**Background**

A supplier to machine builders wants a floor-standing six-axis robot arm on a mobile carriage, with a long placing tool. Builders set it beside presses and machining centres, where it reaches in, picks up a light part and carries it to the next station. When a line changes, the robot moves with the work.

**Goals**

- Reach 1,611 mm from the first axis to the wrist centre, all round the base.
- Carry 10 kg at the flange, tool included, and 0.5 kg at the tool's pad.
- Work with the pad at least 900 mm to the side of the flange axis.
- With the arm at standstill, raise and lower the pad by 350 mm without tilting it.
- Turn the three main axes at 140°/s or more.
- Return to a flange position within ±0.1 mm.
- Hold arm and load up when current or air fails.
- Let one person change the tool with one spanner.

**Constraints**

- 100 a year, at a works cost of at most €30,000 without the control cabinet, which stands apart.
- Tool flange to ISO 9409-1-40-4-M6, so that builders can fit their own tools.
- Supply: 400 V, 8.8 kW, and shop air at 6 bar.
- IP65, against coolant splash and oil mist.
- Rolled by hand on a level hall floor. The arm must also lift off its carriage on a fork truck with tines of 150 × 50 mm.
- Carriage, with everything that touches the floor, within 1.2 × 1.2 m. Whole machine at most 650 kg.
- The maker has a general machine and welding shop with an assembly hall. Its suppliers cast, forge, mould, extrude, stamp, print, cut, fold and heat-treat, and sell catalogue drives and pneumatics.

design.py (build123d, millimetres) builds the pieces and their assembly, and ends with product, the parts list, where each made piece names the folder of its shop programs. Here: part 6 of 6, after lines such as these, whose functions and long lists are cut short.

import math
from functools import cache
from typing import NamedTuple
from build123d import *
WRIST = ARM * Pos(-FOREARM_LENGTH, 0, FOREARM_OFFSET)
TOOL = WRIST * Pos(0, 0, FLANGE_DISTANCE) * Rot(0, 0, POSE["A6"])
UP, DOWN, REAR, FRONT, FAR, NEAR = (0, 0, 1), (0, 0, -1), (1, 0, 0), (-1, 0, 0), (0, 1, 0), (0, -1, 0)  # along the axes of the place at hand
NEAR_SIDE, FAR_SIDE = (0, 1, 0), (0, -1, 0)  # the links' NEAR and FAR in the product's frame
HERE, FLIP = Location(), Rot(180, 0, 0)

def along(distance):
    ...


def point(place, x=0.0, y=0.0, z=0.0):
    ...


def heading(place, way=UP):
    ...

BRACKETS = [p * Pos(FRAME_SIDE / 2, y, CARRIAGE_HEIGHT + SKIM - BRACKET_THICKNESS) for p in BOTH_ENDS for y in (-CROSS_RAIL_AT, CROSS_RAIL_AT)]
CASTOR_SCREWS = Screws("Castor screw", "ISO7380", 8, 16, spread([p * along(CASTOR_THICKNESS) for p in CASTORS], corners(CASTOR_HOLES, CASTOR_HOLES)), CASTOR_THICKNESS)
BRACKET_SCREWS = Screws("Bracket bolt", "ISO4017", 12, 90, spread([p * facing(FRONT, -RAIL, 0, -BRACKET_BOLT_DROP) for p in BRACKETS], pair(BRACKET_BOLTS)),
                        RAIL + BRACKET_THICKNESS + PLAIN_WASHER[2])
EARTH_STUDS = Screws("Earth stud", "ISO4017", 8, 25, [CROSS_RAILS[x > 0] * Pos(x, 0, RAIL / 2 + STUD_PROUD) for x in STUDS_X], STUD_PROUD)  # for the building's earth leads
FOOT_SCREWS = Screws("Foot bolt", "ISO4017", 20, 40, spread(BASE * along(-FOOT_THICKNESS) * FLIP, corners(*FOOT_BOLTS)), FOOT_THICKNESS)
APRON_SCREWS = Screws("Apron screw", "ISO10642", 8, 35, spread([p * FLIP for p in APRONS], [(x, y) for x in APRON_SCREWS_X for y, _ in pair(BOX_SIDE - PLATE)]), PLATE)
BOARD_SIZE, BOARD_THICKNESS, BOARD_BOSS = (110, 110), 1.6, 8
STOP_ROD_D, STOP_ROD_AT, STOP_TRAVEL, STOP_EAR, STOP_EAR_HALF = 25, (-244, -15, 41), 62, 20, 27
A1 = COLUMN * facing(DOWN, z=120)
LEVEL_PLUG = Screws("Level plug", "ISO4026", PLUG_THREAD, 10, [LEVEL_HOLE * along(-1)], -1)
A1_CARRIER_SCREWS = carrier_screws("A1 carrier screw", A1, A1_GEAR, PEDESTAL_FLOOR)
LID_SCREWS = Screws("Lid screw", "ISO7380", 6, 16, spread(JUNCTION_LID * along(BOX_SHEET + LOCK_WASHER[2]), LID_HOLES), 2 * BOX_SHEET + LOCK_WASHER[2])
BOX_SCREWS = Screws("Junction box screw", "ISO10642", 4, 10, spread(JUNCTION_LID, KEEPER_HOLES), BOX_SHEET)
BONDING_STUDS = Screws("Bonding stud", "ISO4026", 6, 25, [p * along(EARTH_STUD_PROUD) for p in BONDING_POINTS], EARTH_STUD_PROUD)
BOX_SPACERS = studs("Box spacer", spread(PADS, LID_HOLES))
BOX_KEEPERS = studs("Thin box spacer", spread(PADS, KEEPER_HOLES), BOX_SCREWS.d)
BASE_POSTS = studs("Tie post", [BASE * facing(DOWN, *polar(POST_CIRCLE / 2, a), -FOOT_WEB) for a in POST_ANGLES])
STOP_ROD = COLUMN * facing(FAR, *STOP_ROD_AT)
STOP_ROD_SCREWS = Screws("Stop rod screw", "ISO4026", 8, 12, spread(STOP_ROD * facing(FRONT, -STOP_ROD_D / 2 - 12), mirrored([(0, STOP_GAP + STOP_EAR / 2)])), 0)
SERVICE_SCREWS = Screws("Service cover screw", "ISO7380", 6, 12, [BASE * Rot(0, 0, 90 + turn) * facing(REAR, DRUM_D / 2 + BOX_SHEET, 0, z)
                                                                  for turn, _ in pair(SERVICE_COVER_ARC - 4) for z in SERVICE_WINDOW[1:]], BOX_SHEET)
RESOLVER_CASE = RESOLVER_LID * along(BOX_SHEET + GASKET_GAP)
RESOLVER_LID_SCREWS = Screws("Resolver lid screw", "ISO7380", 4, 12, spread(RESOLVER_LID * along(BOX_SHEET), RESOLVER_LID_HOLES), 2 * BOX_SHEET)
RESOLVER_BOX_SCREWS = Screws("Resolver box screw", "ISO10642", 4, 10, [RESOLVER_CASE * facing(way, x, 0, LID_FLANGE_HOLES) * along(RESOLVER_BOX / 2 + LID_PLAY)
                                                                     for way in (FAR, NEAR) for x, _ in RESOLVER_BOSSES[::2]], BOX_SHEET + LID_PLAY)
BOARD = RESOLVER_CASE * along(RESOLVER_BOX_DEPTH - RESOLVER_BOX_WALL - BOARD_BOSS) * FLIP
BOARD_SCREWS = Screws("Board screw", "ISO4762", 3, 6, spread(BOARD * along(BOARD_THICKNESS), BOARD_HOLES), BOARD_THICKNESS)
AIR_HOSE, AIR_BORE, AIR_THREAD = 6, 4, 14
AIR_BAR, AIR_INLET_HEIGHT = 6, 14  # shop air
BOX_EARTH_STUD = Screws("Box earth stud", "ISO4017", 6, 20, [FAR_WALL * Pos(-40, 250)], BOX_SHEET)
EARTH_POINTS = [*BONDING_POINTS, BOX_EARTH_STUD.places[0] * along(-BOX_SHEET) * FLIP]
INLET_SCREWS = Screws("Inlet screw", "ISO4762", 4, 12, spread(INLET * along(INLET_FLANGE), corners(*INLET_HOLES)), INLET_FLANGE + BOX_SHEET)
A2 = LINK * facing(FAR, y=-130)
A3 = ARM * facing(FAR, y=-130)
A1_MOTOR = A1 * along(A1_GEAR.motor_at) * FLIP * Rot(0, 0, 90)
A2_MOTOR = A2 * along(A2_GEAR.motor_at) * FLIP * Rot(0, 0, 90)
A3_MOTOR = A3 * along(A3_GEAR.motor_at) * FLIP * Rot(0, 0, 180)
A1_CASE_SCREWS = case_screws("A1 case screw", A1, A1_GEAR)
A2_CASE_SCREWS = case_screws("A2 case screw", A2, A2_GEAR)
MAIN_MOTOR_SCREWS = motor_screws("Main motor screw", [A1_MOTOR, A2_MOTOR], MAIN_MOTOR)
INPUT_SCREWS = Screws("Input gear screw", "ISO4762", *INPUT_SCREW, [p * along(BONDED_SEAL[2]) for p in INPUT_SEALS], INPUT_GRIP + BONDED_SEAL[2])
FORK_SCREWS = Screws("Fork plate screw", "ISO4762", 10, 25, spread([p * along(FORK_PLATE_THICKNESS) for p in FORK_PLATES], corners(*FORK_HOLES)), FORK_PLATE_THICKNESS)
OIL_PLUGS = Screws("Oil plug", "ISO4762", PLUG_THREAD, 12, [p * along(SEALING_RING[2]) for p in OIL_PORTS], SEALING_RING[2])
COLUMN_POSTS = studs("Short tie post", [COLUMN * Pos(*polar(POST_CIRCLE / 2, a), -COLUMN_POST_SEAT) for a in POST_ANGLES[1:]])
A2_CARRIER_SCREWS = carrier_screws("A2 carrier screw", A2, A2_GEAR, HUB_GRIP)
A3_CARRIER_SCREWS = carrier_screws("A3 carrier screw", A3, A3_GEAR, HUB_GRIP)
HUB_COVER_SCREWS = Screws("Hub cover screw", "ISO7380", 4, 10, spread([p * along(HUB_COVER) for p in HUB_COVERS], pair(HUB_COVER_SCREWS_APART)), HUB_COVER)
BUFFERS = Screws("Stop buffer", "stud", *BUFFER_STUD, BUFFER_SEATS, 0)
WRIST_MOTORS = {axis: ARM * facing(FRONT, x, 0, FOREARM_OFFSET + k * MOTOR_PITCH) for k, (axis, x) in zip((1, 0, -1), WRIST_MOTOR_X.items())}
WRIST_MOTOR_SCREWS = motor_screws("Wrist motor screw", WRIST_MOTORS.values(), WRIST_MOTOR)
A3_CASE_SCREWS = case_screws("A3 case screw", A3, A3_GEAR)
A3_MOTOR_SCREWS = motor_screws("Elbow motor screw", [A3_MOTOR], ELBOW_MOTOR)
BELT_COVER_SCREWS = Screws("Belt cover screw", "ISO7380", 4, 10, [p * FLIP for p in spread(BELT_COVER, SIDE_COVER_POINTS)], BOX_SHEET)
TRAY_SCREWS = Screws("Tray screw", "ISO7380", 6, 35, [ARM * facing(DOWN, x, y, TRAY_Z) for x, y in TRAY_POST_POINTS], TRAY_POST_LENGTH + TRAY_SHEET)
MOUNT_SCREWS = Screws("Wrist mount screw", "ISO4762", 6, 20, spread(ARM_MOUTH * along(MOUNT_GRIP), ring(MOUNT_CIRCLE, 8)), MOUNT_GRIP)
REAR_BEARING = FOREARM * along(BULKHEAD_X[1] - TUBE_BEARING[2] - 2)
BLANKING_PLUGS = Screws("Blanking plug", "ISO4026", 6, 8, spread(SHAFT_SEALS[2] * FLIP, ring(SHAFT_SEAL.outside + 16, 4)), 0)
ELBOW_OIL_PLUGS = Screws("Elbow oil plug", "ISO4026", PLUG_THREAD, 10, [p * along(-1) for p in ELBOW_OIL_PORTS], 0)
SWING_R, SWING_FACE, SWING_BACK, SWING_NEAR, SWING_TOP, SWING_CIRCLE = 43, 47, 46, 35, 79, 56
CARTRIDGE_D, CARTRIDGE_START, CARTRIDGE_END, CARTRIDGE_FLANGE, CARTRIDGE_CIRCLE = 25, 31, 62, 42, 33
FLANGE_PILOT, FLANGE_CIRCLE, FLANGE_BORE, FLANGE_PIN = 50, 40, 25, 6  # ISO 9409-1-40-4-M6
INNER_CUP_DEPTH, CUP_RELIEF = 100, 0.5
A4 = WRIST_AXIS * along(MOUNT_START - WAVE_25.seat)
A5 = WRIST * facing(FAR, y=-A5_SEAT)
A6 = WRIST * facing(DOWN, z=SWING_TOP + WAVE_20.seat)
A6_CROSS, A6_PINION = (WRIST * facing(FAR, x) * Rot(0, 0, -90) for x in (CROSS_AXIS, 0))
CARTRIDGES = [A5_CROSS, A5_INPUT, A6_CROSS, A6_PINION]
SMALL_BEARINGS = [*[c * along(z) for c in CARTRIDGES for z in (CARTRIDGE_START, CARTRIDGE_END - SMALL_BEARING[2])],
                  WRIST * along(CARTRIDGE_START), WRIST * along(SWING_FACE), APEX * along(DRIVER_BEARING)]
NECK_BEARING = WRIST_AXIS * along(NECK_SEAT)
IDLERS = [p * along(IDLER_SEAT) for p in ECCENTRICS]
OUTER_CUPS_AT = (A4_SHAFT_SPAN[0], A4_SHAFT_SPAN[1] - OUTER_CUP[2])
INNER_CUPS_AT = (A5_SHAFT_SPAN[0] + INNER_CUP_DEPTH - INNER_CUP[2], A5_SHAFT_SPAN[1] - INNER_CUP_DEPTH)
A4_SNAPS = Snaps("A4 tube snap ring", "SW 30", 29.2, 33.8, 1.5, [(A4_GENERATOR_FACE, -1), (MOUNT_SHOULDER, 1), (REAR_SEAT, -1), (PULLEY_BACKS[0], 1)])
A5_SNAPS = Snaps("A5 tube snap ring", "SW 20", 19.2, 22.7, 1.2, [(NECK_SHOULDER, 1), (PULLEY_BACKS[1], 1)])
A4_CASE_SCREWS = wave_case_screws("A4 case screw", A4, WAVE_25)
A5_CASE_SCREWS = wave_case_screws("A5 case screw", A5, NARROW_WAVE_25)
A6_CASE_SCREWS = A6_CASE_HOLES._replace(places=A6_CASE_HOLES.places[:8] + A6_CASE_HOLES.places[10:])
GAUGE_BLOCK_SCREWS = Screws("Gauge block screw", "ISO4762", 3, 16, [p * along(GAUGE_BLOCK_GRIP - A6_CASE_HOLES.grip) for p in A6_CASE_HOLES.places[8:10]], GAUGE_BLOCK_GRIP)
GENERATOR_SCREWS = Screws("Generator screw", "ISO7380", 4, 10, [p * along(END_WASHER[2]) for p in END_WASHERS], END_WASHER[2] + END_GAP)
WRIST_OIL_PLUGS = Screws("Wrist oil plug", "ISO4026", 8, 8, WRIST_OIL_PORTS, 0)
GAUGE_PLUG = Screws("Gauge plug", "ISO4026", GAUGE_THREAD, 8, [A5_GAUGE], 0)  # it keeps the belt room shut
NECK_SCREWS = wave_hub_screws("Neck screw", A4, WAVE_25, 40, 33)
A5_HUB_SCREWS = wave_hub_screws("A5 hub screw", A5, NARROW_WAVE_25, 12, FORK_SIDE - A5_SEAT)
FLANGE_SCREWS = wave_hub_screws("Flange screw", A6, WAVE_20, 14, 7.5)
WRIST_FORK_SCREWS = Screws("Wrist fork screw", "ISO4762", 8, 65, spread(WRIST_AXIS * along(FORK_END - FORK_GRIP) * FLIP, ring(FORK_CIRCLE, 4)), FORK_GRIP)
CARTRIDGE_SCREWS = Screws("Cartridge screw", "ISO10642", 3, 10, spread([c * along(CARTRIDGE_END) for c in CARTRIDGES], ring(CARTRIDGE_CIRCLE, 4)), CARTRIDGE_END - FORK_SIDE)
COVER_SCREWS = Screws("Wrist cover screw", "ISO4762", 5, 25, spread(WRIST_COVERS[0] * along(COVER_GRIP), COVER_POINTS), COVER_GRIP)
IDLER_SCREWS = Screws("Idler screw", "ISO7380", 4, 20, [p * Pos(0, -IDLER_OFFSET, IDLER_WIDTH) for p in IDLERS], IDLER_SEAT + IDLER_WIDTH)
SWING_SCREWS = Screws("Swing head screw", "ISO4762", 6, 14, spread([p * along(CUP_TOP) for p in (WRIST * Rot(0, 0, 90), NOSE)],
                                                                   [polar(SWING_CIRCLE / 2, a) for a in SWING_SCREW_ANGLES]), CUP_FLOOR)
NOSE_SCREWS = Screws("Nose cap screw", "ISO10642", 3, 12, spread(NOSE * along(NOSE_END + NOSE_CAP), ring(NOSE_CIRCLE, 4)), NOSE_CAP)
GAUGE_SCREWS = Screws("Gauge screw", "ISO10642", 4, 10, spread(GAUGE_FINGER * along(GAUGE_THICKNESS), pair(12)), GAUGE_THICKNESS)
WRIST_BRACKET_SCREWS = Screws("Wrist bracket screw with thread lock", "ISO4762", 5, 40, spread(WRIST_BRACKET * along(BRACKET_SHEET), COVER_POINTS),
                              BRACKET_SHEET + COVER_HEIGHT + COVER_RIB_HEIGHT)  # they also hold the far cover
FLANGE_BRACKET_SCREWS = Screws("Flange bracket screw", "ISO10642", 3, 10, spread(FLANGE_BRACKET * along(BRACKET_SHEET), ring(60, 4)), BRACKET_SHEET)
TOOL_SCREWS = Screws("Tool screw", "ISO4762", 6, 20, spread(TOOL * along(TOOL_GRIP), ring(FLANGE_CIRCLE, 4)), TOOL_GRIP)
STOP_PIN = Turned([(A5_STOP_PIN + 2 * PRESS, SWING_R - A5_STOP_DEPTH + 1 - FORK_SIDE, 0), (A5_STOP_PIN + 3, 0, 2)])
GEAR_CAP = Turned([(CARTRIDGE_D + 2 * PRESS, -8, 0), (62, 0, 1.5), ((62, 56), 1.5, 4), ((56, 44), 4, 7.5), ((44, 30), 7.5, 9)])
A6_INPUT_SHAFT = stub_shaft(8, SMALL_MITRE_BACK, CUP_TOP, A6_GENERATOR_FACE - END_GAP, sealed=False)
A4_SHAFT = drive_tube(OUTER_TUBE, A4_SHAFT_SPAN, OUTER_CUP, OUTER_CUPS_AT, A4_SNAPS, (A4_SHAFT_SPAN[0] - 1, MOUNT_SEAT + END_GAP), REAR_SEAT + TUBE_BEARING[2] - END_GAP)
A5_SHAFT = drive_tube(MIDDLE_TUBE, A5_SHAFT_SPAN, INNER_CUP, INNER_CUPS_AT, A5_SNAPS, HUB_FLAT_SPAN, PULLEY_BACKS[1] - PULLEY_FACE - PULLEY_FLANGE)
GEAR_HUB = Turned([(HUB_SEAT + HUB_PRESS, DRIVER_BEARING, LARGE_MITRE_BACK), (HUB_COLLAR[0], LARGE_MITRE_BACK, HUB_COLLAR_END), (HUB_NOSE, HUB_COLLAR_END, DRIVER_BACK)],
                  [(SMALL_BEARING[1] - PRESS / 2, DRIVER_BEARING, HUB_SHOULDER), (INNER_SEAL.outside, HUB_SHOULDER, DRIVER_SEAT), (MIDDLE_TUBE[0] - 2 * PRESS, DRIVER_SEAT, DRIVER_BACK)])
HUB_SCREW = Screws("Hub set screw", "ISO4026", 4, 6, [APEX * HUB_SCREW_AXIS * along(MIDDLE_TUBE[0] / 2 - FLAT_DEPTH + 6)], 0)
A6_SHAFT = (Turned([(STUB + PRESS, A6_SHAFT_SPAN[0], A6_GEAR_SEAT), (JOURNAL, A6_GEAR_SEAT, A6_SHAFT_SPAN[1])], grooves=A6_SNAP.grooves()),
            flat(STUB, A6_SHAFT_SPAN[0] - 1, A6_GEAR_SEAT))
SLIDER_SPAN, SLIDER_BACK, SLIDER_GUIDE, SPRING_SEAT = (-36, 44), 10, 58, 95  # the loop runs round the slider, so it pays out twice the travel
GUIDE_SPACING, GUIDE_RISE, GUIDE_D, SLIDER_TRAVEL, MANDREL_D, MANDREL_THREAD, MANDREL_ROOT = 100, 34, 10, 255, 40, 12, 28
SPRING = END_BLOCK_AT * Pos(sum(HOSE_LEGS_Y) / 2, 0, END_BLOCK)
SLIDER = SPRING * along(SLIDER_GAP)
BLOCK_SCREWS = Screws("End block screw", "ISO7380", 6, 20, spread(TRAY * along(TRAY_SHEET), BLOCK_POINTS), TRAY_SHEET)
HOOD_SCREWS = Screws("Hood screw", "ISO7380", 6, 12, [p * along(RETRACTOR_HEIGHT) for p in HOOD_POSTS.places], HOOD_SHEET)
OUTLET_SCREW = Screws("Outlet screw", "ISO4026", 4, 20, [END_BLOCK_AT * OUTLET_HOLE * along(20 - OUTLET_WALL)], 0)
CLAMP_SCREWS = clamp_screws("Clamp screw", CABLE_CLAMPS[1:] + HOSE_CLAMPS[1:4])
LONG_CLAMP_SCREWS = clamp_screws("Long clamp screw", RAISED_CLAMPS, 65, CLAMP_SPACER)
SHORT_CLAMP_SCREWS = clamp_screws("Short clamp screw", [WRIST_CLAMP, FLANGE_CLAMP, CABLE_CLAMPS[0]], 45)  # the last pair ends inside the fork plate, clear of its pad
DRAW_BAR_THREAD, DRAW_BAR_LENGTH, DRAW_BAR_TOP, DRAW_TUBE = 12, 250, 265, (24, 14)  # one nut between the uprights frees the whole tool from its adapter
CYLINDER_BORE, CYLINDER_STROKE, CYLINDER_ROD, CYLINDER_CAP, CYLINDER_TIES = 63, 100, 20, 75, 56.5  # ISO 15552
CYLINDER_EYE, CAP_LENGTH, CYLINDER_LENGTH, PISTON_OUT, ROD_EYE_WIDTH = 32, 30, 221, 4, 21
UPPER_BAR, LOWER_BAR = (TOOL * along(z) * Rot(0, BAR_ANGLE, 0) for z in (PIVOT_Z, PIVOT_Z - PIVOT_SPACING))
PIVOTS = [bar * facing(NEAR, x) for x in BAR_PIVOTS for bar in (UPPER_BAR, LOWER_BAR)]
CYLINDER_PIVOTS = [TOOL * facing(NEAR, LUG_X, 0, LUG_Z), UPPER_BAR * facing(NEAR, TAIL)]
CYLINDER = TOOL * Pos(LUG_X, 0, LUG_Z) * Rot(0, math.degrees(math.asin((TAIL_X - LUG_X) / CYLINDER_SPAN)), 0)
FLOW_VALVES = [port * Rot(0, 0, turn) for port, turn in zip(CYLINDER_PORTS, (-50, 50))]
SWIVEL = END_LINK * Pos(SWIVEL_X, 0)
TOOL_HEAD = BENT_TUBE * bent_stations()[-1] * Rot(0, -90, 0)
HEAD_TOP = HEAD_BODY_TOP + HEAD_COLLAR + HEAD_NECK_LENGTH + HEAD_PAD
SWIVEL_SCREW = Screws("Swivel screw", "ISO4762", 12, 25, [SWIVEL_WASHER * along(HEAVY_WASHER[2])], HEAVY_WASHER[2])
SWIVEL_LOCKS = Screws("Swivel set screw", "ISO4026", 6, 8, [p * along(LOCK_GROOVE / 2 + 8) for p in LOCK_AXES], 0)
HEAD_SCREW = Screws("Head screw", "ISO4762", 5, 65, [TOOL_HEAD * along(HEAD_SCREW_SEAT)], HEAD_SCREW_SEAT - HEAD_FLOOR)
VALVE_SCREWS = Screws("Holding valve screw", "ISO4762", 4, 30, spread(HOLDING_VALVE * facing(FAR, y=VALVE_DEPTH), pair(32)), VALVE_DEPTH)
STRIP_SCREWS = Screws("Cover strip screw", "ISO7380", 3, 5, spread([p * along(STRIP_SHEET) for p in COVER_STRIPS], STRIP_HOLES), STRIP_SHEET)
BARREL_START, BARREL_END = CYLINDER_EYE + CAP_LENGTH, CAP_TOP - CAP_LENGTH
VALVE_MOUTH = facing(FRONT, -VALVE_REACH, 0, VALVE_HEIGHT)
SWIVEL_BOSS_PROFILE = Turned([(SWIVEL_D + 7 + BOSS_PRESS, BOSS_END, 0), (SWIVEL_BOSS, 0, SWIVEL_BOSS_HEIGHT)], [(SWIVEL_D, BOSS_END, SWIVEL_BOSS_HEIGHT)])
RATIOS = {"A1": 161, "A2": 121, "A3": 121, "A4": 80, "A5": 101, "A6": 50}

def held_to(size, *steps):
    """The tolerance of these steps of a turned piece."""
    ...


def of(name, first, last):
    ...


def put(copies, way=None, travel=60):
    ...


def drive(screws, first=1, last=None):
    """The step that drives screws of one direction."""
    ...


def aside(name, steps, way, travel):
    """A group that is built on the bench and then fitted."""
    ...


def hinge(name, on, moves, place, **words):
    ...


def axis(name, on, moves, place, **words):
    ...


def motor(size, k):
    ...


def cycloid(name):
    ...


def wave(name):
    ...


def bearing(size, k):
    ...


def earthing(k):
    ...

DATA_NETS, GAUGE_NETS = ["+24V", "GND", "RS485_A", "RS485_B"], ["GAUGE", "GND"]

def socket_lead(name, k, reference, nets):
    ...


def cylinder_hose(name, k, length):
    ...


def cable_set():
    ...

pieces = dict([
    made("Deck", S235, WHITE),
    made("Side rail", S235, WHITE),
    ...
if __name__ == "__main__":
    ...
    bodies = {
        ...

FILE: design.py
        "column": [*of("Short tie post", 1, 2), "Rotating column-1", *of("Fork plate", 1, 2), *of("Fork pocket", 1, 4), *of("Fork plate screw", 1, 8),
            "A1 reducer case-1", "A1 O-ring-1", *of("A1 case screw", 1, 12), "A2 reducer case-1", "A2 O-ring-1", *of("A2 case screw", 1, 16),
            *of("Shaft seal", 1, 2), *of("Sealing ring", 1, 4), *of("Oil plug", 1, 4), *of("Main motor housing", 1, 2), *of("Main motor stator", 1, 2),
            *of("Main motor brake", 1, 2), *of("Main motor resolver", 1, 2), *earthing(2), *of("Main motor screw", 1, 8),
            "Clamp spacer-1", "Hose clamp-1", "Hose clamp-8", *of("Short clamp screw", 5, 6), *of("Long clamp screw", 1, 2)],
        "A1 rotor": ["A1 input gear-1", "Seal washer-1", "Input gear screw-1", "Main motor rotor-1"],
        "link arm": ["A2 reducer carrier-1", *of("A2 main bearing", 1, 2), *of("A2 cycloid disc", 1, 2), *of("A2 crankshaft", 1, 3),
            *of("A2 carrier screw", 1, 12), "A3 reducer carrier-1", *of("A3 main bearing", 1, 2), *of("A3 cycloid disc", 1, 2), *of("A3 crankshaft", 1, 3),
            *of("A3 carrier screw", 1, 12), "Link arm-1", "Shoulder cover-1", "Elbow cover-1", *of("Hub cover screw", 1, 4), *of("Stop buffer", 1, 4), *earthing(3),
            *of("Core cap", 1, 2), "Hose sleeve-1", *of("Hose clamp", 2, 3), "Hose clamp-9", *of("Clamp screw", 1, 2), *of("Clamp screw", 5, 8)],
        "A2 rotor": ["A2 input gear-1", "Seal washer-2", "Input gear screw-2", "Main motor rotor-2"],
        "A3 rotor": ["A3 input gear-1", "Seal washer-3", "Input gear screw-3", "Elbow motor rotor-1"],
        "A4 rotor": ["Wrist motor rotor-1", "Motor pulley-1", "Set screw-1"],
        "A6 shaft": ["Wrist motor rotor-2", "Coupling-1", "A6 drive shaft-1", "Small bearing inner ring-11", "A6 mitre gear-1", "Gear spacer-1", "A6 shaft snap ring-1"],
        "A5 rotor": ["Wrist motor rotor-3", "Motor pulley-2", "Set screw-2"],
        "A4 shaft": ["A4 pulley-1", "A4 drive tube-1", *of("Outer needle bearing", 1, 2), *of("Tube bearing inner ring", 1, 2),
            "A4 wave generator-1", *of("A4 tube snap ring", 1, 4)],
        "A5 shaft": ["A5 pulley-1", "A5 drive tube-1", *of("Inner needle bearing", 1, 2), "Small bearing outer ring-11", "Neck bearing inner ring-1",
            "Gear hub-1", "Hub set screw-1", "A5 driving mitre gear-1", *of("A5 tube snap ring", 1, 2), "Inner shaft seal-1"],
        "A5 cross": [*of("Small bearing inner ring", 1, 2), "Short cross shaft-1", "A5 driven mitre gear-1", "Wrist pulley-1", "Set screw-3"],
        "A5 input": [*of("Small bearing inner ring", 3, 4), "A5 wave generator-1", "A5 input shaft-1", "Wrist pulley-2", "Set screw-4", "Generator washer-1", "Generator screw-1"],
        "A6 cross": [*of("Small bearing inner ring", 5, 6), "Long cross shaft-1", "A6 mitre gear-2", "Wrist pulley-3", "Set screw-5"],
        "A6 pinion": [*of("Small bearing inner ring", 7, 8), "Long cross shaft-2", "A6 mitre gear-3", "Wrist pulley-4", "Set screw-6"],
        "A6 input": [*of("Small bearing inner ring", 9, 10), "A6 wave generator-1", "A6 input shaft-1", "A6 mitre gear-4", "Generator washer-2", "Generator screw-2"],
        "wrist": [*of("Small bearing outer ring", 1, 8), "Large bearing inner ring-1", "Neck bearing outer ring-1", "A4 flexspline-1", "A5 flexspline-1",
            "Wrist neck-1", *of("Neck screw", 1, 8), "Wrist fork-1", *of("Wrist fork screw", 1, 4), *of("Bearing cartridge", 1, 4),
            *of("Cartridge screw", 1, 16), *of("Wrist belt", 1, 2), *of("Idler eccentric", 1, 2), *of("Idler bearing inner ring", 1, 2),
            *of("Idler screw", 1, 2), *of("A5 hub screw", 1, 12), "A5 stop pin-1", *of("Wrist cover", 1, 2), *of("Wrist cover screw", 1, 2),
            "Wrist hose bracket-1", *of("Wrist bracket screw with thread lock", 1, 2), "Hose clamp-6", *of("Short clamp screw", 1, 2), "Neck snap ring-1",
            "Middle shaft seal-1", *of("Cartridge seal", 1, 4), *of("Wrist oil plug", 1, 2), "Gauge plug-1"],
        "swing head": [*of("Small bearing outer ring", 9, 10), "Large bearing outer ring-1", "A5 circular spline-1", *of("A5 case screw", 1, 12),
            "A6 circular spline-1", *of("A6 case screw", 1, 10), "Swing head-1", "A6 housing-1", "Swing nose-1", *of("Swing head screw", 1, 8), "Nose cap-1",
            *of("Nose cap screw", 1, 4), "Gear cap-1", "Large shaft seal-1", "Wrist oil plug-3", *of("A5 buffer", 1, 2), "Gauge block-1", *of("Gauge block screw", 1, 2)],
        "flange": ["A6 flexspline-1", "Flange-1", *of("Flange screw", 1, 8), "Flange hose bracket-1", *of("Flange bracket screw", 1, 4), "Hose clamp-7",
            *of("Short clamp screw", 3, 4), "Tool pin-1", "Tool adapter-1", *of("Tool screw", 1, 4), *of("Spindle pin", 1, 4), "Post disc-1", "Post spindle-1",
            "Draw bar-1", "Draw tube-1", "Draw washer-1", "Draw nut-1", "Post foot-1", "Post sleeve-1", "Post platform-1", *of("Upright", 1, 2), *of("Cylinder lug", 1, 2), *of("Cover strip", 1, 2),
            *of("Cover strip screw", 1, 8), *of("Line guide", 1, 4), *of("Tie eye", 1, 2), "Tie eye-4", *of("Pivot pin", 1, 2), *of("Pivot clip", 1, 2),
            "Cylinder pin-1", "Cylinder clip-1", "Holding valve-1", *of("Holding valve screw", 1, 2)],
        "A5 idler": ["Idler bearing outer ring-1"],
        "A6 idler": ["Idler bearing outer ring-2"],
        "slider": ["Spring slider-1"],
        "upper bar": ["Tie eye-3", "Upper bar-1", *of("Bar bush", 1, 6), *of("Tail bush", 1, 2), "Cylinder pin-2", "Cylinder clip-2"],
        "lower bar": ["Lower bar-1", *of("Bar bush", 7, 12)],

        "mid link": [*of("Mid link", 1, 2), *of("Pivot pin", 3, 4), *of("Pivot clip", 3, 4)],
        "end link": [*of("End plate", 1, 2), *of("Pivot pin", 5, 6), *of("Pivot clip", 5, 6), "Swivel block-1", "Swivel boss-1", *of("Swivel set screw", 1, 2)],
        "cylinder": ["Cylinder barrel-1", *of("Flow valve", 1, 2), *of("End switch", 1, 2)],
        "piston rod": ["Cylinder rod-1", "Rod eye-1"],
        "swivel arm": ["Swivel spindle-1", "Thrust disc-1", "Swivel disc-1", "Swivel washer-1", "Swivel screw-1", "Swivel arm-1", "Arm end plate-1", "Bent tube-1",
            "Head body-1", "Head collar-1", "Head pad-1", "Head screw-1"],
    }

    cross_shafts = ["Short cross shaft-1", "A5 input shaft-1", *of("Long cross shaft", 1, 2), "A6 input shaft-1"]
    bearing_seats = [*of("Bearing cartridge", 1, 4), "A6 housing-1"]
    welds = [  # MAG on steel, TIG on aluminium
        *[("Deck-1", copy) for copy in ("Mounting plate-1", *of("Side rail", 1, 2), *of("End rail", 1, 2), *of("Cross rail", 1, 2))],
        *[(end, rail) for end in of("End rail", 1, 2) for rail in of("Side rail", 1, 2) + of("Cross rail", 1, 2)],
        *[(f"Crush tube-{k}", f"End rail-{(k + 3) // 4}") for k in range(1, 9)],
        *zip(of("Corner plate", 1, 4), ("Side rail-2", "Side rail-2", "Side rail-1", "Side rail-1")),
        *[("Mounting plate-1", wall) for wall in of("Box wall", 1, 2)],
        *[(f"Bracket {a}-{k}", f"Bracket {b}-{k}") for k in range(1, 5) for a, b in (("leg", "head"), ("leg", "gusset"), ("head", "gusset"))],
        *[(f"Fork plate-{(k + 1) // 2}", f"Fork pocket-{k}") for k in range(1, 5)], ("Retractor tray-1", "Cable tunnel-1"),
        *[("Post foot-1", copy) for copy in ("Post spindle-1", "Post sleeve-1", "Tie eye-4", *of("Cylinder lug", 1, 2))],
        *[("Post sleeve-1", copy) for copy in ("Post platform-1", *of("Line guide", 1, 4), *of("Tie eye", 1, 2))],
        *[("Post platform-1", copy) for copy in of("Upright", 1, 2)], ("Upper bar-1", "Tie eye-3"),
        *[("Swivel block-1", copy) for copy in of("End plate", 1, 2)], ("Swivel spindle-1", "Swivel disc-1"), ("Swivel spindle-1", "Swivel arm-1"),
        ("Swivel arm-1", "Arm end plate-1"), ("Arm end plate-1", "Bent tube-1"), ("Bent tube-1", "Head body-1"),
    ]
    # Screws are set in thread lock. Covers, boxes, wrist flanges and headless plugs are bedded in liquid sealant, which is not drawn
    # Dowels (m6), the ground tubes and rods (h6) and the bright stop rod (h9) are drawn at their nominal sizes
    presses = [
        ("Shaft seal-1", "Rotating column-1"), ("Shaft seal-2", "Rotating column-1"), ("Shaft seal-3", "Arm housing-1"),
        *[(copy, "Link arm-1") for copy in (*of("Core cap", 1, 2), "Hose sleeve-1")], *[(sleeve, "Stop rod-1") for sleeve in of("Stop sleeve", 1, 2)],
        *[(bearing("Small", k + 1)[0], cross_shafts[k // 2]) for k in range(10)], *[(bearing("Small", k + 1)[1], bearing_seats[k // 2]) for k in range(10)],
        (bearing("Small", 11)[1], "Gear hub-1"), (bearing("Neck", 1)[1], "Wrist neck-1"), (bearing("Large", 1)[1], "Swing head-1"), (bearing("Tube", 2)[1], "Wrist mount-1"),
        *zip(of("Cartridge seal", 1, 4), bearing_seats), ("Inner shaft seal-1", "Gear hub-1"), ("Middle shaft seal-1", "Wrist neck-1"),
        ("Mount seal-1", "Wrist mount-1"), ("Large shaft seal-1", "Swing head-1"), *[(plug, "Swing head-1") for plug in of("A5 buffer", 1, 2)],
        *[(bearing("Idler", k)[0], f"Idler eccentric-{k}") for k in (1, 2)],
        *[(cup, "A4 drive tube-1") for cup in of("Outer needle bearing", 1, 2)], *[(cup, "A5 drive tube-1") for cup in of("Inner needle bearing", 1, 2)],
        ("Gear hub-1", "A5 drive tube-1"), ("A5 driving mitre gear-1", "Gear hub-1"), ("A5 driven mitre gear-1", cross_shafts[0]),
        *zip(of("A6 mitre gear", 1, 4), ("A6 drive shaft-1", *cross_shafts[2:])),
        ("Foot pin-1", "Mounting plate-1"), ("Diamond pin-1", "Mounting plate-1"), ("A5 stop pin-1", "Wrist fork-1"), ("Gear cap-1", "Swing head-1"),
        ("Tool pin-1", "Flange-1"), *[(dowel, "Tool adapter-1") for dowel in of("Spindle pin", 1, 4)], ("Swivel boss-1", "Swivel block-1"),
        *[(bush, "Upper bar-1") for bush in of("Bar bush", 1, 6) + of("Tail bush", 1, 2)], *[(bush, "Lower bar-1") for bush in of("Bar bush", 7, 12)],
    ]
    joins = [*[[*copies, "weld"] for copies in welds], *[[*copies, "press"] for copies in presses],
             ["Coupling-1", "A6 drive shaft-1", "clamp"], ["Coupling-1", "Wrist motor rotor-2", "clamp"],
             *[[switch, "Cylinder barrel-1", "clamp"] for switch in of("End switch", 1, 2)], *[[f"Castor pad-{k}", f"Castor spindle-{k}", "glue"] for k in range(1, 5)]]

    # Seats that hold by their fit alone are finished to IT6.
    tolerances = {
        **{name: held_to("h6", profile.outside[0]) for name, profile in (
            ("Gear hub", GEAR_HUB), ("A6 drive shaft", A6_SHAFT[0]), ("A6 input shaft", A6_INPUT_SHAFT[0]),
            ("A5 stop pin", STOP_PIN), ("Gear cap", GEAR_CAP), ("Swivel boss", SWIVEL_BOSS_PROFILE))},
        **{name: held_to("H6", *[step for step in profile.inside if step[1] in cups_at]) for name, profile, cups_at in (
            ("A4 drive tube", A4_SHAFT[0], OUTER_CUPS_AT), ("A5 drive tube", A5_SHAFT[0], INNER_CUPS_AT))},
    }

    joints = [
        # A1, A2, A3 and A5 meet their buffers about a degree past these ranges.
        # The fork pockets serve to move the arm without its carriage; they, the tool and the clamp on the flange rule out some poses within the ranges.
        axis("A1", "base", "column", A1 * FLIP), axis("A2", "column", "link arm", A2), axis("A3", "link arm", "arm", A3),
        axis("A4", "arm", "wrist", A4, after={"retractor": SLIDER_TRAVEL}),  # the hose draws the slider as it winds round the wrist, not before
        axis("A5", "wrist", "swing head", A5), axis("A6", "swing head", "flange", A6 * FLIP),
        hinge("A1 rotor", "column", "A1 rotor", A1_MOTOR), hinge("A2 rotor", "column", "A2 rotor", A2_MOTOR * FLIP), hinge("A3 rotor", "arm", "A3 rotor", A3_MOTOR * FLIP),
        hinge("A4 rotor", "arm", "A4 rotor", WRIST_MOTORS["A4"] * FLIP), hinge("A5 rotor", "arm", "A5 rotor", WRIST_MOTORS["A5"] * FLIP),
        hinge("A4 shaft", "arm", "A4 shaft", REAR_BEARING), hinge("A5 shaft", "wrist", "A5 shaft", NECK_BEARING), hinge("A6 shaft", "wrist", "A6 shaft", SMALL_BEARINGS[-1]),
        *[hinge(name, "wrist", name, place * along(CARTRIDGE_START)) for name, place in zip(("A5 cross", "A5 input", "A6 cross"), CARTRIDGES)],
        *[hinge(name, "wrist", name, place) for name, place in zip(("A5 idler", "A6 idler"), IDLERS)],
        hinge("A6 pinion", "swing head", "A6 pinion", A6_PINION * along(CARTRIDGE_START)), hinge("A6 input", "swing head", "A6 input", WRIST * along(SWING_FACE)),
        hinge("upper bar", "flange", "upper bar", PIVOTS[0]), hinge("lower bar", "flange", "lower bar", PIVOTS[1]),
        hinge("mid link", "upper bar", "mid link", PIVOTS[2]), hinge("end link", "upper bar", "end link", PIVOTS[4]),
        hinge("cylinder", "flange", "cylinder", CYLINDER_PIVOTS[0]),
        {"name": "stroke", "type": "slide", "on": "cylinder", "moves": "piston rod", "at": point(CYLINDER, z=BARREL_END), "axis": heading(CYLINDER), "range": [-PISTON_OUT, CYLINDER_STROKE - PISTON_OUT]},
        hinge("swivel", "end link", "swivel arm", SWIVEL, holds_by=["Swivel set screw-1", "Swivel spindle-1"]),
        {"name": "retractor", "type": "slide", "on": "arm", "moves": "slider", "at": point(SLIDER, 0, GUIDE_RISE, SLIDER_GUIDE / 2), "axis": FRONT, "range": [0, SLIDER_TRAVEL]},
        {"name": "trailing stop", "type": "slide", "on": "base", "moves": "trailing stop", "at": point(STOP_ROD), "axis": FAR_SIDE, "range": [-STOP_TRAVEL, STOP_TRAVEL]},
    ]

    def reduced(name, follower, *between, sign=1):
        return {"follows": follower, "drive": name, "ratio": sign * RATIOS[name], "between": [f"{name} {part}-1" for part in between], "unit": True}

    # Each wrist train is given with the other two axes at rest. A4 also turns the trains of A5 and A6, and A5 that of A6, which the controller makes up for
    couples = [
        reduced("A1", "A1 rotor", "input gear", "reducer carrier", sign=-1), reduced("A2", "A2 rotor", "input gear", "reducer carrier"),
        reduced("A3", "A3 rotor", "input gear", "reducer carrier", sign=-1), reduced("A4", "A4 shaft", "wave generator", "flexspline", sign=-1),
        reduced("A5", "A5 input", "wave generator", "circular spline", sign=-1), reduced("A6", "A6 input", "wave generator", "flexspline", sign=-1),
        {"follows": "A4 rotor", "drive": "A4 shaft", "between": ["Motor pulley-1", "A4 pulley-1"], "belt": "Arm belt-1"},
        {"follows": "A5 cross", "drive": "A5 input", "between": ["Wrist pulley-1", "Wrist pulley-2"], "belt": "Wrist belt-1"},
        {"follows": "A5 shaft", "drive": "A5 cross", "ratio": -1, "between": ["A5 driving mitre gear-1", "A5 driven mitre gear-1"]},
        {"follows": "A5 rotor", "drive": "A5 shaft", "between": ["Motor pulley-2", "A5 pulley-1"], "belt": "Arm belt-2"},
        {"follows": "A6 pinion", "drive": "A6 input", "ratio": -1, "between": ["A6 mitre gear-3", "A6 mitre gear-4"]},
        {"follows": "A6 cross", "drive": "A6 pinion", "between": ["Wrist pulley-3", "Wrist pulley-4"], "belt": "Wrist belt-2"},
        {"follows": "A6 shaft", "drive": "A6 cross", "ratio": -1, "between": ["A6 mitre gear-1", "A6 mitre gear-2"]},
        *[{"follows": f"{name} idler", "drive": f"{name} cross", "between": [bearing("Idler", k)[1], f"Wrist pulley-{2 * k - 1}"], "belt": f"Wrist belt-{k}", "crossed": True}
          for k, name in enumerate(("A5", "A6"), 1)],
    ]

    drives = [
        {"joint": "A1", "by": motor("Main", 1)[:2], "rated": 1078, "peak": 2695, "speed": 156, "brake": True},
        {"joint": "A2", "by": motor("Main", 2)[:2], "rated": 784, "peak": 1960, "speed": 156, "brake": True},
        {"joint": "A3", "by": motor("Elbow", 1)[:2], "rated": 412, "peak": 1029, "speed": 156, "brake": True},
        {"joint": "A4", "by": motor("Wrist", 1)[:2], "rated": 80, "peak": 178, "speed": 343, "brake": True},
        {"joint": "A5", "by": motor("Wrist", 3)[:2], "rated": 87, "peak": 204, "speed": 362, "brake": True, "with": "A4"},
        {"joint": "A6", "by": motor("Wrist", 2)[:2], "rated": 33, "peak": 73, "speed": 659, "brake": True, "with": "A5"},  # and with A4
        {"joint": "stroke", "by": ["Cylinder barrel-1", "Cylinder rod-1"], "rated": 1680, "peak": 1870, "speed": 50, "brake": True},  # in and out at 6 bar; the holding valve shuts the air in
    ]

    across, back, tailward = heading(TOOL, NEAR), heading(TOOL, FAR), heading(TOOL, REAR)

    def cartridge(k, gear=None):
        """On the bench the shaft takes its first bearing, then goes through the seal in the cartridge."""
        out, inward = heading(CARTRIDGES[k - 1]), heading(CARTRIDGES[k - 1], DOWN)
        shaft = aside(f"cross shaft {k}", [put(cross_shafts[k - 1]), put(bearing("Small", 2 * k - 1), out, 50)], inward, 50)
        steps = [put(f"Bearing cartridge-{k}"), put(f"Cartridge seal-{k}", inward, 15), *shaft, put(bearing("Small", 2 * k), out, 25)]
        return [*aside(f"cartridge {k}", steps + ([put(gear, inward, 15)] if gear else []), out, 60), drive(CARTRIDGE_SCREWS, 4 * k - 3, 4 * k)]

    def geared(size, k, number, travel):
        """A motor goes in with its input gear."""
        tip = INPUT_SCREWS.places[number - 1]
        steps = [put(motor(size, k)), put(f"A{number} input gear-1", heading(tip)), *[put(f"{name}-{number}", heading(tip), 110) for name in ("Seal washer", "Input gear screw")]]
        return aside(f"A{number} motor", steps, heading(tip, DOWN), travel)

    def reducer(name, way, travel):
        return aside(f"{name} reducer", [put(cycloid(name)), put(f"{name} O-ring-1", [-v for v in way], 70)], way, travel)

    def wrist_belt(k, side):
        """The first pulley has its flange behind the belt, the second in front of it."""
        first, second = (aside(f"wrist pulley {n}", [put(f"Wrist pulley-{n}"), put(f"Set screw-{n + 2}", DOWN, 20)], side, 20) for n in (2 * k - 1, 2 * k))
        idler = aside(f"idler {k}", [put(f"Idler eccentric-{k}"), put(bearing("Idler", k), side, 10)], side, 20)
        return [*first, put(f"Wrist belt-{k}", side, 20), *second, *idler, drive(IDLER_SCREWS, k, k), put(f"Wrist cover-{k}", side, 40)]

    def earth_stud(k, driven=None):
        return [driven or drive(BONDING_STUDS, k, k), *[put(copy, heading(EARTH_POINTS[k - 1]), 20) for copy in earthing(k)[1:]]]

    def clamp(copy, screws, first):
        return [put(copy, heading(screws.places[first]), 30), drive(screws, first, first + 1)]

    def pinned(kind, k):
        place = (PIVOTS if kind == "Pivot" else CYLINDER_PIVOTS)[k - 1]
        return [put(f"{kind} pin-{k}", back, 95), {"put": [f"{kind} clip-{k}"], "path": [[14 * v for v in heading(place, FAR)], [30 * v for v in across]]}]

    carriage = [
        put("Deck-1"), put(of("End rail", 1, 2), DOWN, 70), put(of("Side rail", 1, 2), DOWN, 70), put(of("Cross rail", 1, 2), DOWN, 70), put(of("Corner plate", 1, 4), DOWN),
        put(of("Crush tube", 1, 4), REAR, 70), put(of("Crush tube", 5, 8), FRONT, 70), put("Mounting plate-1", UP), put(of("Box wall", 1, 2), UP),
        *[step for k in range(1, 5) for step in (
            *aside(f"bracket {k}", [put(f"Bracket leg-{k}"), put(f"Bracket head-{k}", DOWN), put(f"Bracket gusset-{k}", heading(BRACKETS[k - 1], REAR), 70)], heading(BRACKETS[k - 1], REAR), 80),
            drive(BRACKET_SCREWS, 2 * k - 1, 2 * k), *[put(of(f"Bracket {part}", 2 * k - 1, 2 * k), heading(BRACKETS[k - 1], REAR), 20) for part in ("washer", "nut")])],
        *[put([f"Castor {part}-{k}" for part in ("frame", "spindle", "pad", "wheel")], DOWN) for k in range(1, 5)], drive(CASTOR_SCREWS),
        put(of("Stud nut", 1, 3), DOWN, 20), put(of("Stud nut", 4, 6), DOWN, 20), drive(EARTH_STUDS), put(["Foot pin-1", "Diamond pin-1"], UP, 30),
    ]
    tilted = {"at": point(BOARD, BOARD_SIZE[0] / 2), "axis": heading(RESOLVER_CASE, NEAR), "angle": 50}
    boxes = [
        put("Junction box-1"), put("Motor inlet-1", FAR_SIDE, 50), drive(INLET_SCREWS), put(["Panel socket-3", *of("Air inlet", 1, 2)], FAR_SIDE, 20),
        put(["Socket nut-3", *of("Air inlet nut", 1, 2), *of("Inlet nut", 1, 4)], NEAR_SIDE, 15), *earth_stud(5, drive(BOX_EARTH_STUD)),
        *aside("resolver lid", [put("Resolver lid-1"), put(of("Cable gland", 1, 6), FAR_SIDE, 15), put(of("Gland nut", 1, 6), NEAR_SIDE, 12), put("Resolver gasket-1", NEAR_SIDE, 30)], NEAR_SIDE, 40),
        drive(RESOLVER_LID_SCREWS), put(of("Resolver lid nut", 1, 4), FAR_SIDE, 12),
    ]
    resolver_box = [put("Resolver box-1"), put("Resolver board-1", FAR_SIDE, 100) | {"turn": tilted}, drive(BOARD_SCREWS),
                    put([*of("Panel socket", 1, 2), "Vent plug-1"], REAR, 20), put([*of("Socket nut", 1, 2), "Gland nut-7"], FRONT, 12)]
    column = [put("Rotating column-1"), put("Shaft seal-1", UP, 300), put("Shaft seal-2", FAR_SIDE, 100), *reducer("A1", DOWN, 80), drive(A1_CASE_SCREWS), drive(COLUMN_POSTS), *earth_stud(2)]
    link_arm = [put("Link arm-1"), put(of("Core cap", 1, 2), FAR_SIDE, 40), {"put": ["Hose sleeve-1"], "path": [[0, 0, 60], [0, 110, 0]]},
                *[drive(BUFFERS, k, k) for k in range(1, 5)], *earth_stud(3)]
    arm = [put("Arm housing-1"), put("Shaft seal-3", NEAR_SIDE), drive(BLANKING_PLUGS), *reducer("A3", NEAR_SIDE, 170), drive(A3_CASE_SCREWS), *earth_stud(4),
           *[drive(ELBOW_OIL_PLUGS, k, k) for k in (1, 2)], put(bearing("Tube", 1), REAR, 110)]
    a6_shaft = [put("A6 drive shaft-1"), put("A6 shaft snap ring-1", FRONT, 20), put(bearing("Small", 11), FRONT, 20), put("Gear spacer-1", FRONT, 15), put("A6 mitre gear-1", FRONT, 15)]
    inner_shafts = [
        put("A5 drive tube-1"), put("Inner needle bearing-1", FRONT, INNER_CUP_DEPTH + 5), put("Inner needle bearing-2", REAR, INNER_CUP_DEPTH + 5),
        *aside("gear hub", [put("Gear hub-1"), put("A5 driving mitre gear-1", FRONT, 20)], FRONT, 30), drive(HUB_SCREW), put("Inner shaft seal-1", FRONT, 15),
        *aside("A6 shaft", a6_shaft, FRONT, 640),
    ]
    neck = [put("Wrist neck-1"), put(bearing("Neck", 1), FRONT), put("Neck snap ring-1", FRONT), *aside("inner shafts", inner_shafts, FRONT, 650),
            put("A5 tube snap ring-1", REAR, 600), put("Middle shaft seal-1", REAR, 600)]
    fork = [put("Wrist fork-1"), *cartridge(1), {"put": ["A5 driven mitre gear-1"], "path": [[0, -16, 0], [70, 0, 0]]}, *[drive(WRIST_OIL_PLUGS, k, k) for k in (1, 2)], drive(GAUGE_PLUG)]
    swing_head = [
        put("Swing head-1"), put(bearing("Large", 1), FAR_SIDE, 20), put(["Large shaft seal-1", *of("A5 buffer", 1, 2)], FAR_SIDE, 20), put("Gear cap-1", UP, 20), drive(WRIST_OIL_PLUGS, 3, 3),
        put(wave("A5"), NEAR_SIDE, 30), drive(A5_CASE_SCREWS),
        *aside("A6 housing", [put("A6 housing-1"), *aside("A6 input shaft", [put("A6 input shaft-1"), put(bearing("Small", 9), DOWN, 50)], UP, 50),
                              put(bearing("Small", 10), DOWN, 40), put("A6 mitre gear-4", UP, 15)], DOWN, 50),
        drive(SWING_SCREWS, 1, 4), put(wave("A6"), DOWN, 30), drive(A6_CASE_SCREWS), put("Generator washer-2", DOWN, 25), drive(GENERATOR_SCREWS, 2, 2),
        put("Gauge block-1", DOWN, 20), drive(GAUGE_BLOCK_SCREWS), *aside("pinned flange", [put("Flange-1"), put("Tool pin-1", DOWN, 20)], DOWN, 20), drive(FLANGE_SCREWS),
        put("Swing nose-1", FRONT, 20), drive(SWING_SCREWS, 5, 8), put("Nose cap-1", FRONT, 20), drive(NOSE_SCREWS),
    ]
    a4_tube = [put("A4 drive tube-1"), put("Outer needle bearing-1", FRONT, 20), put("Outer needle bearing-2", REAR, 20), put("A4 tube snap ring-2", FRONT, 30)]
    mount = [
        put("Wrist mount-1"), put(bearing("Tube", 2), FRONT, 40), put("Mount snap ring-1", FRONT, 40), *aside("A4 tube", a4_tube, REAR, 40),
        put("Mount seal-1", REAR, 480), put("A4 tube snap ring-3", REAR, 40), put(wave("A4"), FRONT), drive(A4_CASE_SCREWS), put("A4 tube snap ring-1", FRONT, 30),
    ]
    wrist = [  # The mount is screwed to the arm while its screws lie open; the rest is built onto it. Sleeves lead the flats of the tubes through the seals.
        *aside("wrist mount", mount, FRONT, 520), drive(MOUNT_SCREWS),
        *aside("neck", neck, FRONT, 560), drive(NECK_SCREWS),
        *aside("fork", fork, FRONT, 60), drive(WRIST_FORK_SCREWS), *cartridge(3, "A6 mitre gear-2"),
        *aside("swing head", swing_head, FRONT, 110), *cartridge(2), drive(A5_HUB_SCREWS), put("Generator washer-1", FAR_SIDE, 80), put("Generator screw-1", FAR_SIDE, 90),
        *cartridge(4, "A6 mitre gear-3"), put("A5 stop pin-1", FAR_SIDE, 30), *wrist_belt(1, NEAR_SIDE), drive(COVER_SCREWS),
        *wrist_belt(2, FAR_SIDE), put("Wrist hose bracket-1", FAR_SIDE), drive(WRIST_BRACKET_SCREWS), put("Gauge finger-1", NEAR_SIDE), drive(GAUGE_SCREWS),
    ]
    tray = [
        put("Retractor tray-1"), put("Cable tunnel-1", DOWN), put(of("Short tie post", 3, 4), DOWN, 12), put(of("Tie post", 4, 7), UP, 12),
        *aside("retractor", [put("End block-1"), put("Hose outlet-1", FRONT, 20), drive(OUTLET_SCREW), put("Spring mandrel-1", REAR, 30)], UP, 110),
        drive(BLOCK_SCREWS, 1, 3), put("Clamp spacer-2", UP, 110), *clamp("Hose clamp-5", LONG_CLAMP_SCREWS, 3),
    ]
    post = [
        put("Post foot-1"), put("Post spindle-1", UP, 20), put("Tie eye-4", UP, 20), put(of("Cylinder lug", 1, 2), DOWN), put("Post sleeve-1", DOWN), put("Post platform-1", DOWN),
        put(of("Line guide", 1, 2), across), put(of("Line guide", 3, 4), across), put(of("Tie eye", 1, 2), heading(TOOL, FRONT)), put(of("Upright", 1, 2), DOWN),
    ]
    swivel_arm = [put("Swivel spindle-1"), put("Swivel disc-1", DOWN), put("Swivel arm-1", DOWN), put("Arm end plate-1", heading(TOOL, FRONT)), put("Bent tube-1", heading(TOOL, FRONT)),
                  put("Head body-1", DOWN), put("Head collar-1", DOWN), put("Head pad-1", DOWN), drive(HEAD_SCREW), put("Thrust disc-1", UP, 110)]
    tool = [
        *post, put("Draw tube-1", DOWN, 170),
        *aside("lower bar", [put("Lower bar-1"), put(of("Bar bush", 7, 12)[::2], across, 15), put(of("Bar bush", 7, 12)[1::2], back, 15)], DOWN, 170), *pinned("Pivot", 2),
        *aside("cylinder", [put(["Cylinder barrel-1", "Cylinder rod-1", *of("End switch", 1, 2)]), put("Rod eye-1", heading(CYLINDER), 40), put(of("Flow valve", 1, 2), across, 15)], tailward, 60), *pinned("Cylinder", 1),
        *aside("upper bar", [put("Upper bar-1"), put("Tie eye-3", DOWN), put([*of("Bar bush", 1, 6)[::2], "Tail bush-1"], across, 20), put([*of("Bar bush", 1, 6)[1::2], "Tail bush-2"], back, 20)], heading(UPPER_BAR), 80),
        *pinned("Pivot", 1), *pinned("Cylinder", 2),
        put("Cover strip-1", back, 10), drive(STRIP_SCREWS, 1, 4), put("Cover strip-2", across, 10), drive(STRIP_SCREWS, 5, 8),
        put("Holding valve-1", back, 20), drive(VALVE_SCREWS),
        put("Mid link-1", across), put("Mid link-2", back), *pinned("Pivot", 3), *pinned("Pivot", 4),
        *aside("end link", [put("Swivel block-1"), put("End plate-1", across), put("End plate-2", back), put("Swivel boss-1", DOWN, 80)], heading(TOOL, FRONT), 60), *pinned("Pivot", 5), *pinned("Pivot", 6),
        *aside("swivel arm", swivel_arm, DOWN, 110), put("Swivel washer-1", UP, 100), drive(SWIVEL_SCREW), *[drive(SWIVEL_LOCKS, k, k) for k in (1, 2)],
    ]
    order = [
        put("Base-1"), drive(BASE_POSTS), drive(BOX_SPACERS), drive(BOX_KEEPERS), *earth_stud(1),
        put(["Stop slider-1", *of("Stop sleeve", 1, 2)], FRONT), put("Stop rod-1", NEAR_SIDE, 270), drive(STOP_ROD_SCREWS),
        put("Carrier O-ring-1", UP, 140), *aside("column", column, UP, 140), drive(A1_CARRIER_SCREWS),
        put(of("Sealing ring", 1, 2), UP, 200), drive(OIL_PLUGS, 1, 2), *geared("Main", 1, 1, 300), drive(MAIN_MOTOR_SCREWS, 1, 4), drive(LEVEL_PLUG),
        *reducer("A2", NEAR_SIDE, 140), drive(A2_CASE_SCREWS), put(of("Sealing ring", 3, 4), FAR_SIDE, 90), drive(OIL_PLUGS, 3, 4),
        *geared("Main", 2, 2, 180), drive(MAIN_MOTOR_SCREWS, 5, 8),
        *aside("link arm", link_arm, NEAR_SIDE, 80), drive(A2_CARRIER_SCREWS),
        *aside("arm", arm, FAR_SIDE, 90), drive(A3_CARRIER_SCREWS), put(["Shoulder cover-1", "Elbow cover-1"], NEAR_SIDE, 120), drive(HUB_COVER_SCREWS),
        *geared("Elbow", 1, 3, 140), drive(A3_MOTOR_SCREWS),
        *wrist,

        *[step for k, (name, number, snaps) in enumerate((("A4", 1, A4_SNAPS), ("A5", 3, A5_SNAPS)), 1) for step in (
            put(f"{name} pulley-1", REAR, 100), put(f"{snaps.name}-{len(snaps.faces)}", REAR, 90), {"put": [f"Arm belt-{k}"], "in_place": "threaded"},
            *aside(f"{name} motor", [put(motor("Wrist", number)), put(f"Motor pulley-{k}", FRONT, 30), put(f"Set screw-{k}", FAR_SIDE, 15)], REAR, 90),
            drive(WRIST_MOTOR_SCREWS, 4 * number - 3, 4 * number))],
        *aside("A6 motor", [put(motor("Wrist", 2)), put("Coupling-1", FRONT, 30)], REAR, 200), drive(WRIST_MOTOR_SCREWS, 5, 8),
        put("Belt cover-1", FAR_SIDE), drive(BELT_COVER_SCREWS),
        *[step for k in (1, 2) for step in aside(f"fork pockets {k}", [put(f"Fork plate-{k}"), put(of("Fork pocket", 2 * k - 1, 2 * k), DOWN)], UP, 120)], drive(FORK_SCREWS),
        *[step for k, copy in enumerate(of("Hose clamp", 9, 10) + of("Hose clamp", 2, 4)) for step in clamp(copy, CLAMP_SCREWS, 2 * k + 1)],
        *clamp("Hose clamp-8", SHORT_CLAMP_SCREWS, 5), put("Clamp spacer-1", UP), *clamp("Hose clamp-1", LONG_CLAMP_SCREWS, 1),
        put(of("Tray post", 1, 4), UP), *aside("tray", tray, UP, 120), drive(TRAY_SCREWS),
        put(of("Guide rod", 1, 2), REAR, 25), put("Retractor spring-1", REAR, 400), put("Spring slider-1", REAR, 90), put("Rod support-1", REAR, 40), drive(BLOCK_SCREWS, 4, 5),
        *clamp("Hose clamp-6", SHORT_CLAMP_SCREWS, 1),
        put("Flange hose bracket-1", DOWN, 70), drive(FLANGE_BRACKET_SCREWS), *clamp("Hose clamp-7", SHORT_CLAMP_SCREWS, 3),
        *aside("pinned adapter", [put("Tool adapter-1"), put(of("Spindle pin", 1, 4), DOWN, 20)], DOWN, 20), drive(TOOL_SCREWS), put("Post disc-1", DOWN, 20),
        put("Draw bar-1", DOWN, 40), *aside("tool", tool, DOWN, DRAW_BAR_LENGTH),
        *[{"put": [copy], "path": [[0, 0, -25], [100 * v for v in heading(TOOL, FRONT)]]} for copy in ("Draw washer-1", "Draw nut-1")],
        put("Retractor hood-1", UP, 110), drive(HOOD_SCREWS), put("Service cover-1", FAR_SIDE), drive(SERVICE_SCREWS, 1, 2), drive(SERVICE_SCREWS, 3, 4),
        *aside("boxes", boxes, REAR, 130), drive(BOX_SCREWS),
        # The resolver cables are led through their glands and plugged to the board, then the box is pushed home.
        *aside("resolver box", resolver_box, NEAR_SIDE, 100), drive(RESOLVER_BOX_SCREWS, 1, 2), drive(RESOLVER_BOX_SCREWS, 3, 4),
        put("Junction lid-1", REAR), put(of("Lock washer", 6, 9), REAR, 10), drive(LID_SCREWS),
        # The arm is lifted by its fork pockets, and the carriage is brought under it.
        *aside("carriage", carriage, DOWN, 130), *[{"put": [f"Foot bolt-{k}"], "path": [[0, 0, 54], [p.position.X, 0, 0]]} for k, p in enumerate(FOOT_SCREWS.places, 1)],
        *[{"put": [f"Apron-{k}"], "path": [[0, 0, 2], [side * 360, 0, 0]]} for k, side in ((1, 1), (2, -1))], drive(APRON_SCREWS),
    ]

    product = {
        "name": "Floor-mounted six-axis industrial robot arm on a mobile carriage, with parallelogram tool",
        "yearly": 100,
        "pieces": pieces,
        "bodies": bodies,
        "joins": joins,
        "tolerances": tolerances,
        "joints": joints,
        "stops": [
            *[{"joint": "stroke", "at": at, "between": ["Cylinder rod-1", "Cylinder barrel-1"]} for at in (-PISTON_OUT, CYLINDER_STROKE - PISTON_OUT)],
            {"joint": "retractor", "at": 0, "between": ["Spring slider-1", "Rod support-1"]},
            {"joint": "retractor", "at": SLIDER_TRAVEL, "between": ["Spring slider-1", "Spring mandrel-1"]},
            *[{"joint": "trailing stop", "at": side * STOP_TRAVEL, "between": ["Stop slider-1", f"Stop sleeve-{k}"]} for k, side in ((1, -1), (2, 1))],
        ],
        "loops": [{"between": list(links), "at": point(place), "axis": heading(place)}
                  for *links, place in (("mid link", "lower bar", PIVOTS[3]), ("end link", "lower bar", PIVOTS[5]), ("piston rod", "upper bar", CYLINDER_PIVOTS[1]))],
        "couples": couples,
        "followers": [{"joint": "trailing stop", "between": ["Stop slider-1", "Rotating column-1"], "pushed": True}],
        "springs": [{"copy": "Retractor spring-1", "from": ["arm", point(SPRING)], "to": ["slider", point(SLIDER, z=SPRING_SEAT)]}],
        "drives": drives,
        # The flange is rated for 10 kg, with up to 50 N m about A4 and A5 and 20 N m about A6. The tool and the load on its pad are part of these, not added to them.
        "tools": [{"on": "Flange-1", "at": point(TOOL), "payload_kg": 10}, {"on": "Head pad-1", "at": point(TOOL_HEAD, z=HEAD_TOP), "payload_kg": 0.5}],
        "harnesses": [cable_set(), socket_lead("Data lead", 2, "J7", DATA_NETS), socket_lead("Gauge lead", 1, "J8", GAUGE_NETS),
                      cylinder_hose("Lifting hose", 1, 150), cylinder_hose("Lowering hose", 2, 160)],
        "order": order,
        "show": [
            {"move": {"A1": -70, "A2": 25, "A3": -25, "A6": -45}, "seconds": 1.4},
            {"move": {"stroke": 70}, "seconds": 1.6},
            {"move": {"stroke": 0, "A2": -10, "A3": -20, "A5": 30}, "seconds": 1.6},
            {"move": {"A1": 115, "A2": 30, "A3": -15, "A4": 45, "A5": -45, "A6": 20}, "seconds": 1.9},
            {"move": {"A1": 0, "A2": 0, "A3": 0, "A4": 0, "A5": 0, "A6": 0}, "seconds": 1.5},
        ],
        "stands": False,
        "mounted": of("Bracket head", 1, 4),  # the soles of the drop-down feet, each anchored to the floor by two M16
        # IP65 holds for gear rooms, belt rooms, motors, plugs and the resolver box. The drum and the junction box hold only sheathed cables and potted sockets, and drain.
        "spec": {"grams": 560000, "volts": 400, "watts": 8800, "ip": 65, "mates": [["Flange-1", f"PCD {FLANGE_CIRCLE}"]],
                 "flows": [{"of": "air", "bar": AIR_BAR, "in": point(port * VALVE_MOUTH, z=-3), "out": point(CYLINDER, *room), "bore": AIR_BORE}
                           for port, room in zip(FLOW_VALVES, ((0, 0, BARREL_START - 2), (CYLINDER_BORE / 3, 0, BARREL_END - 5)))]},
    }
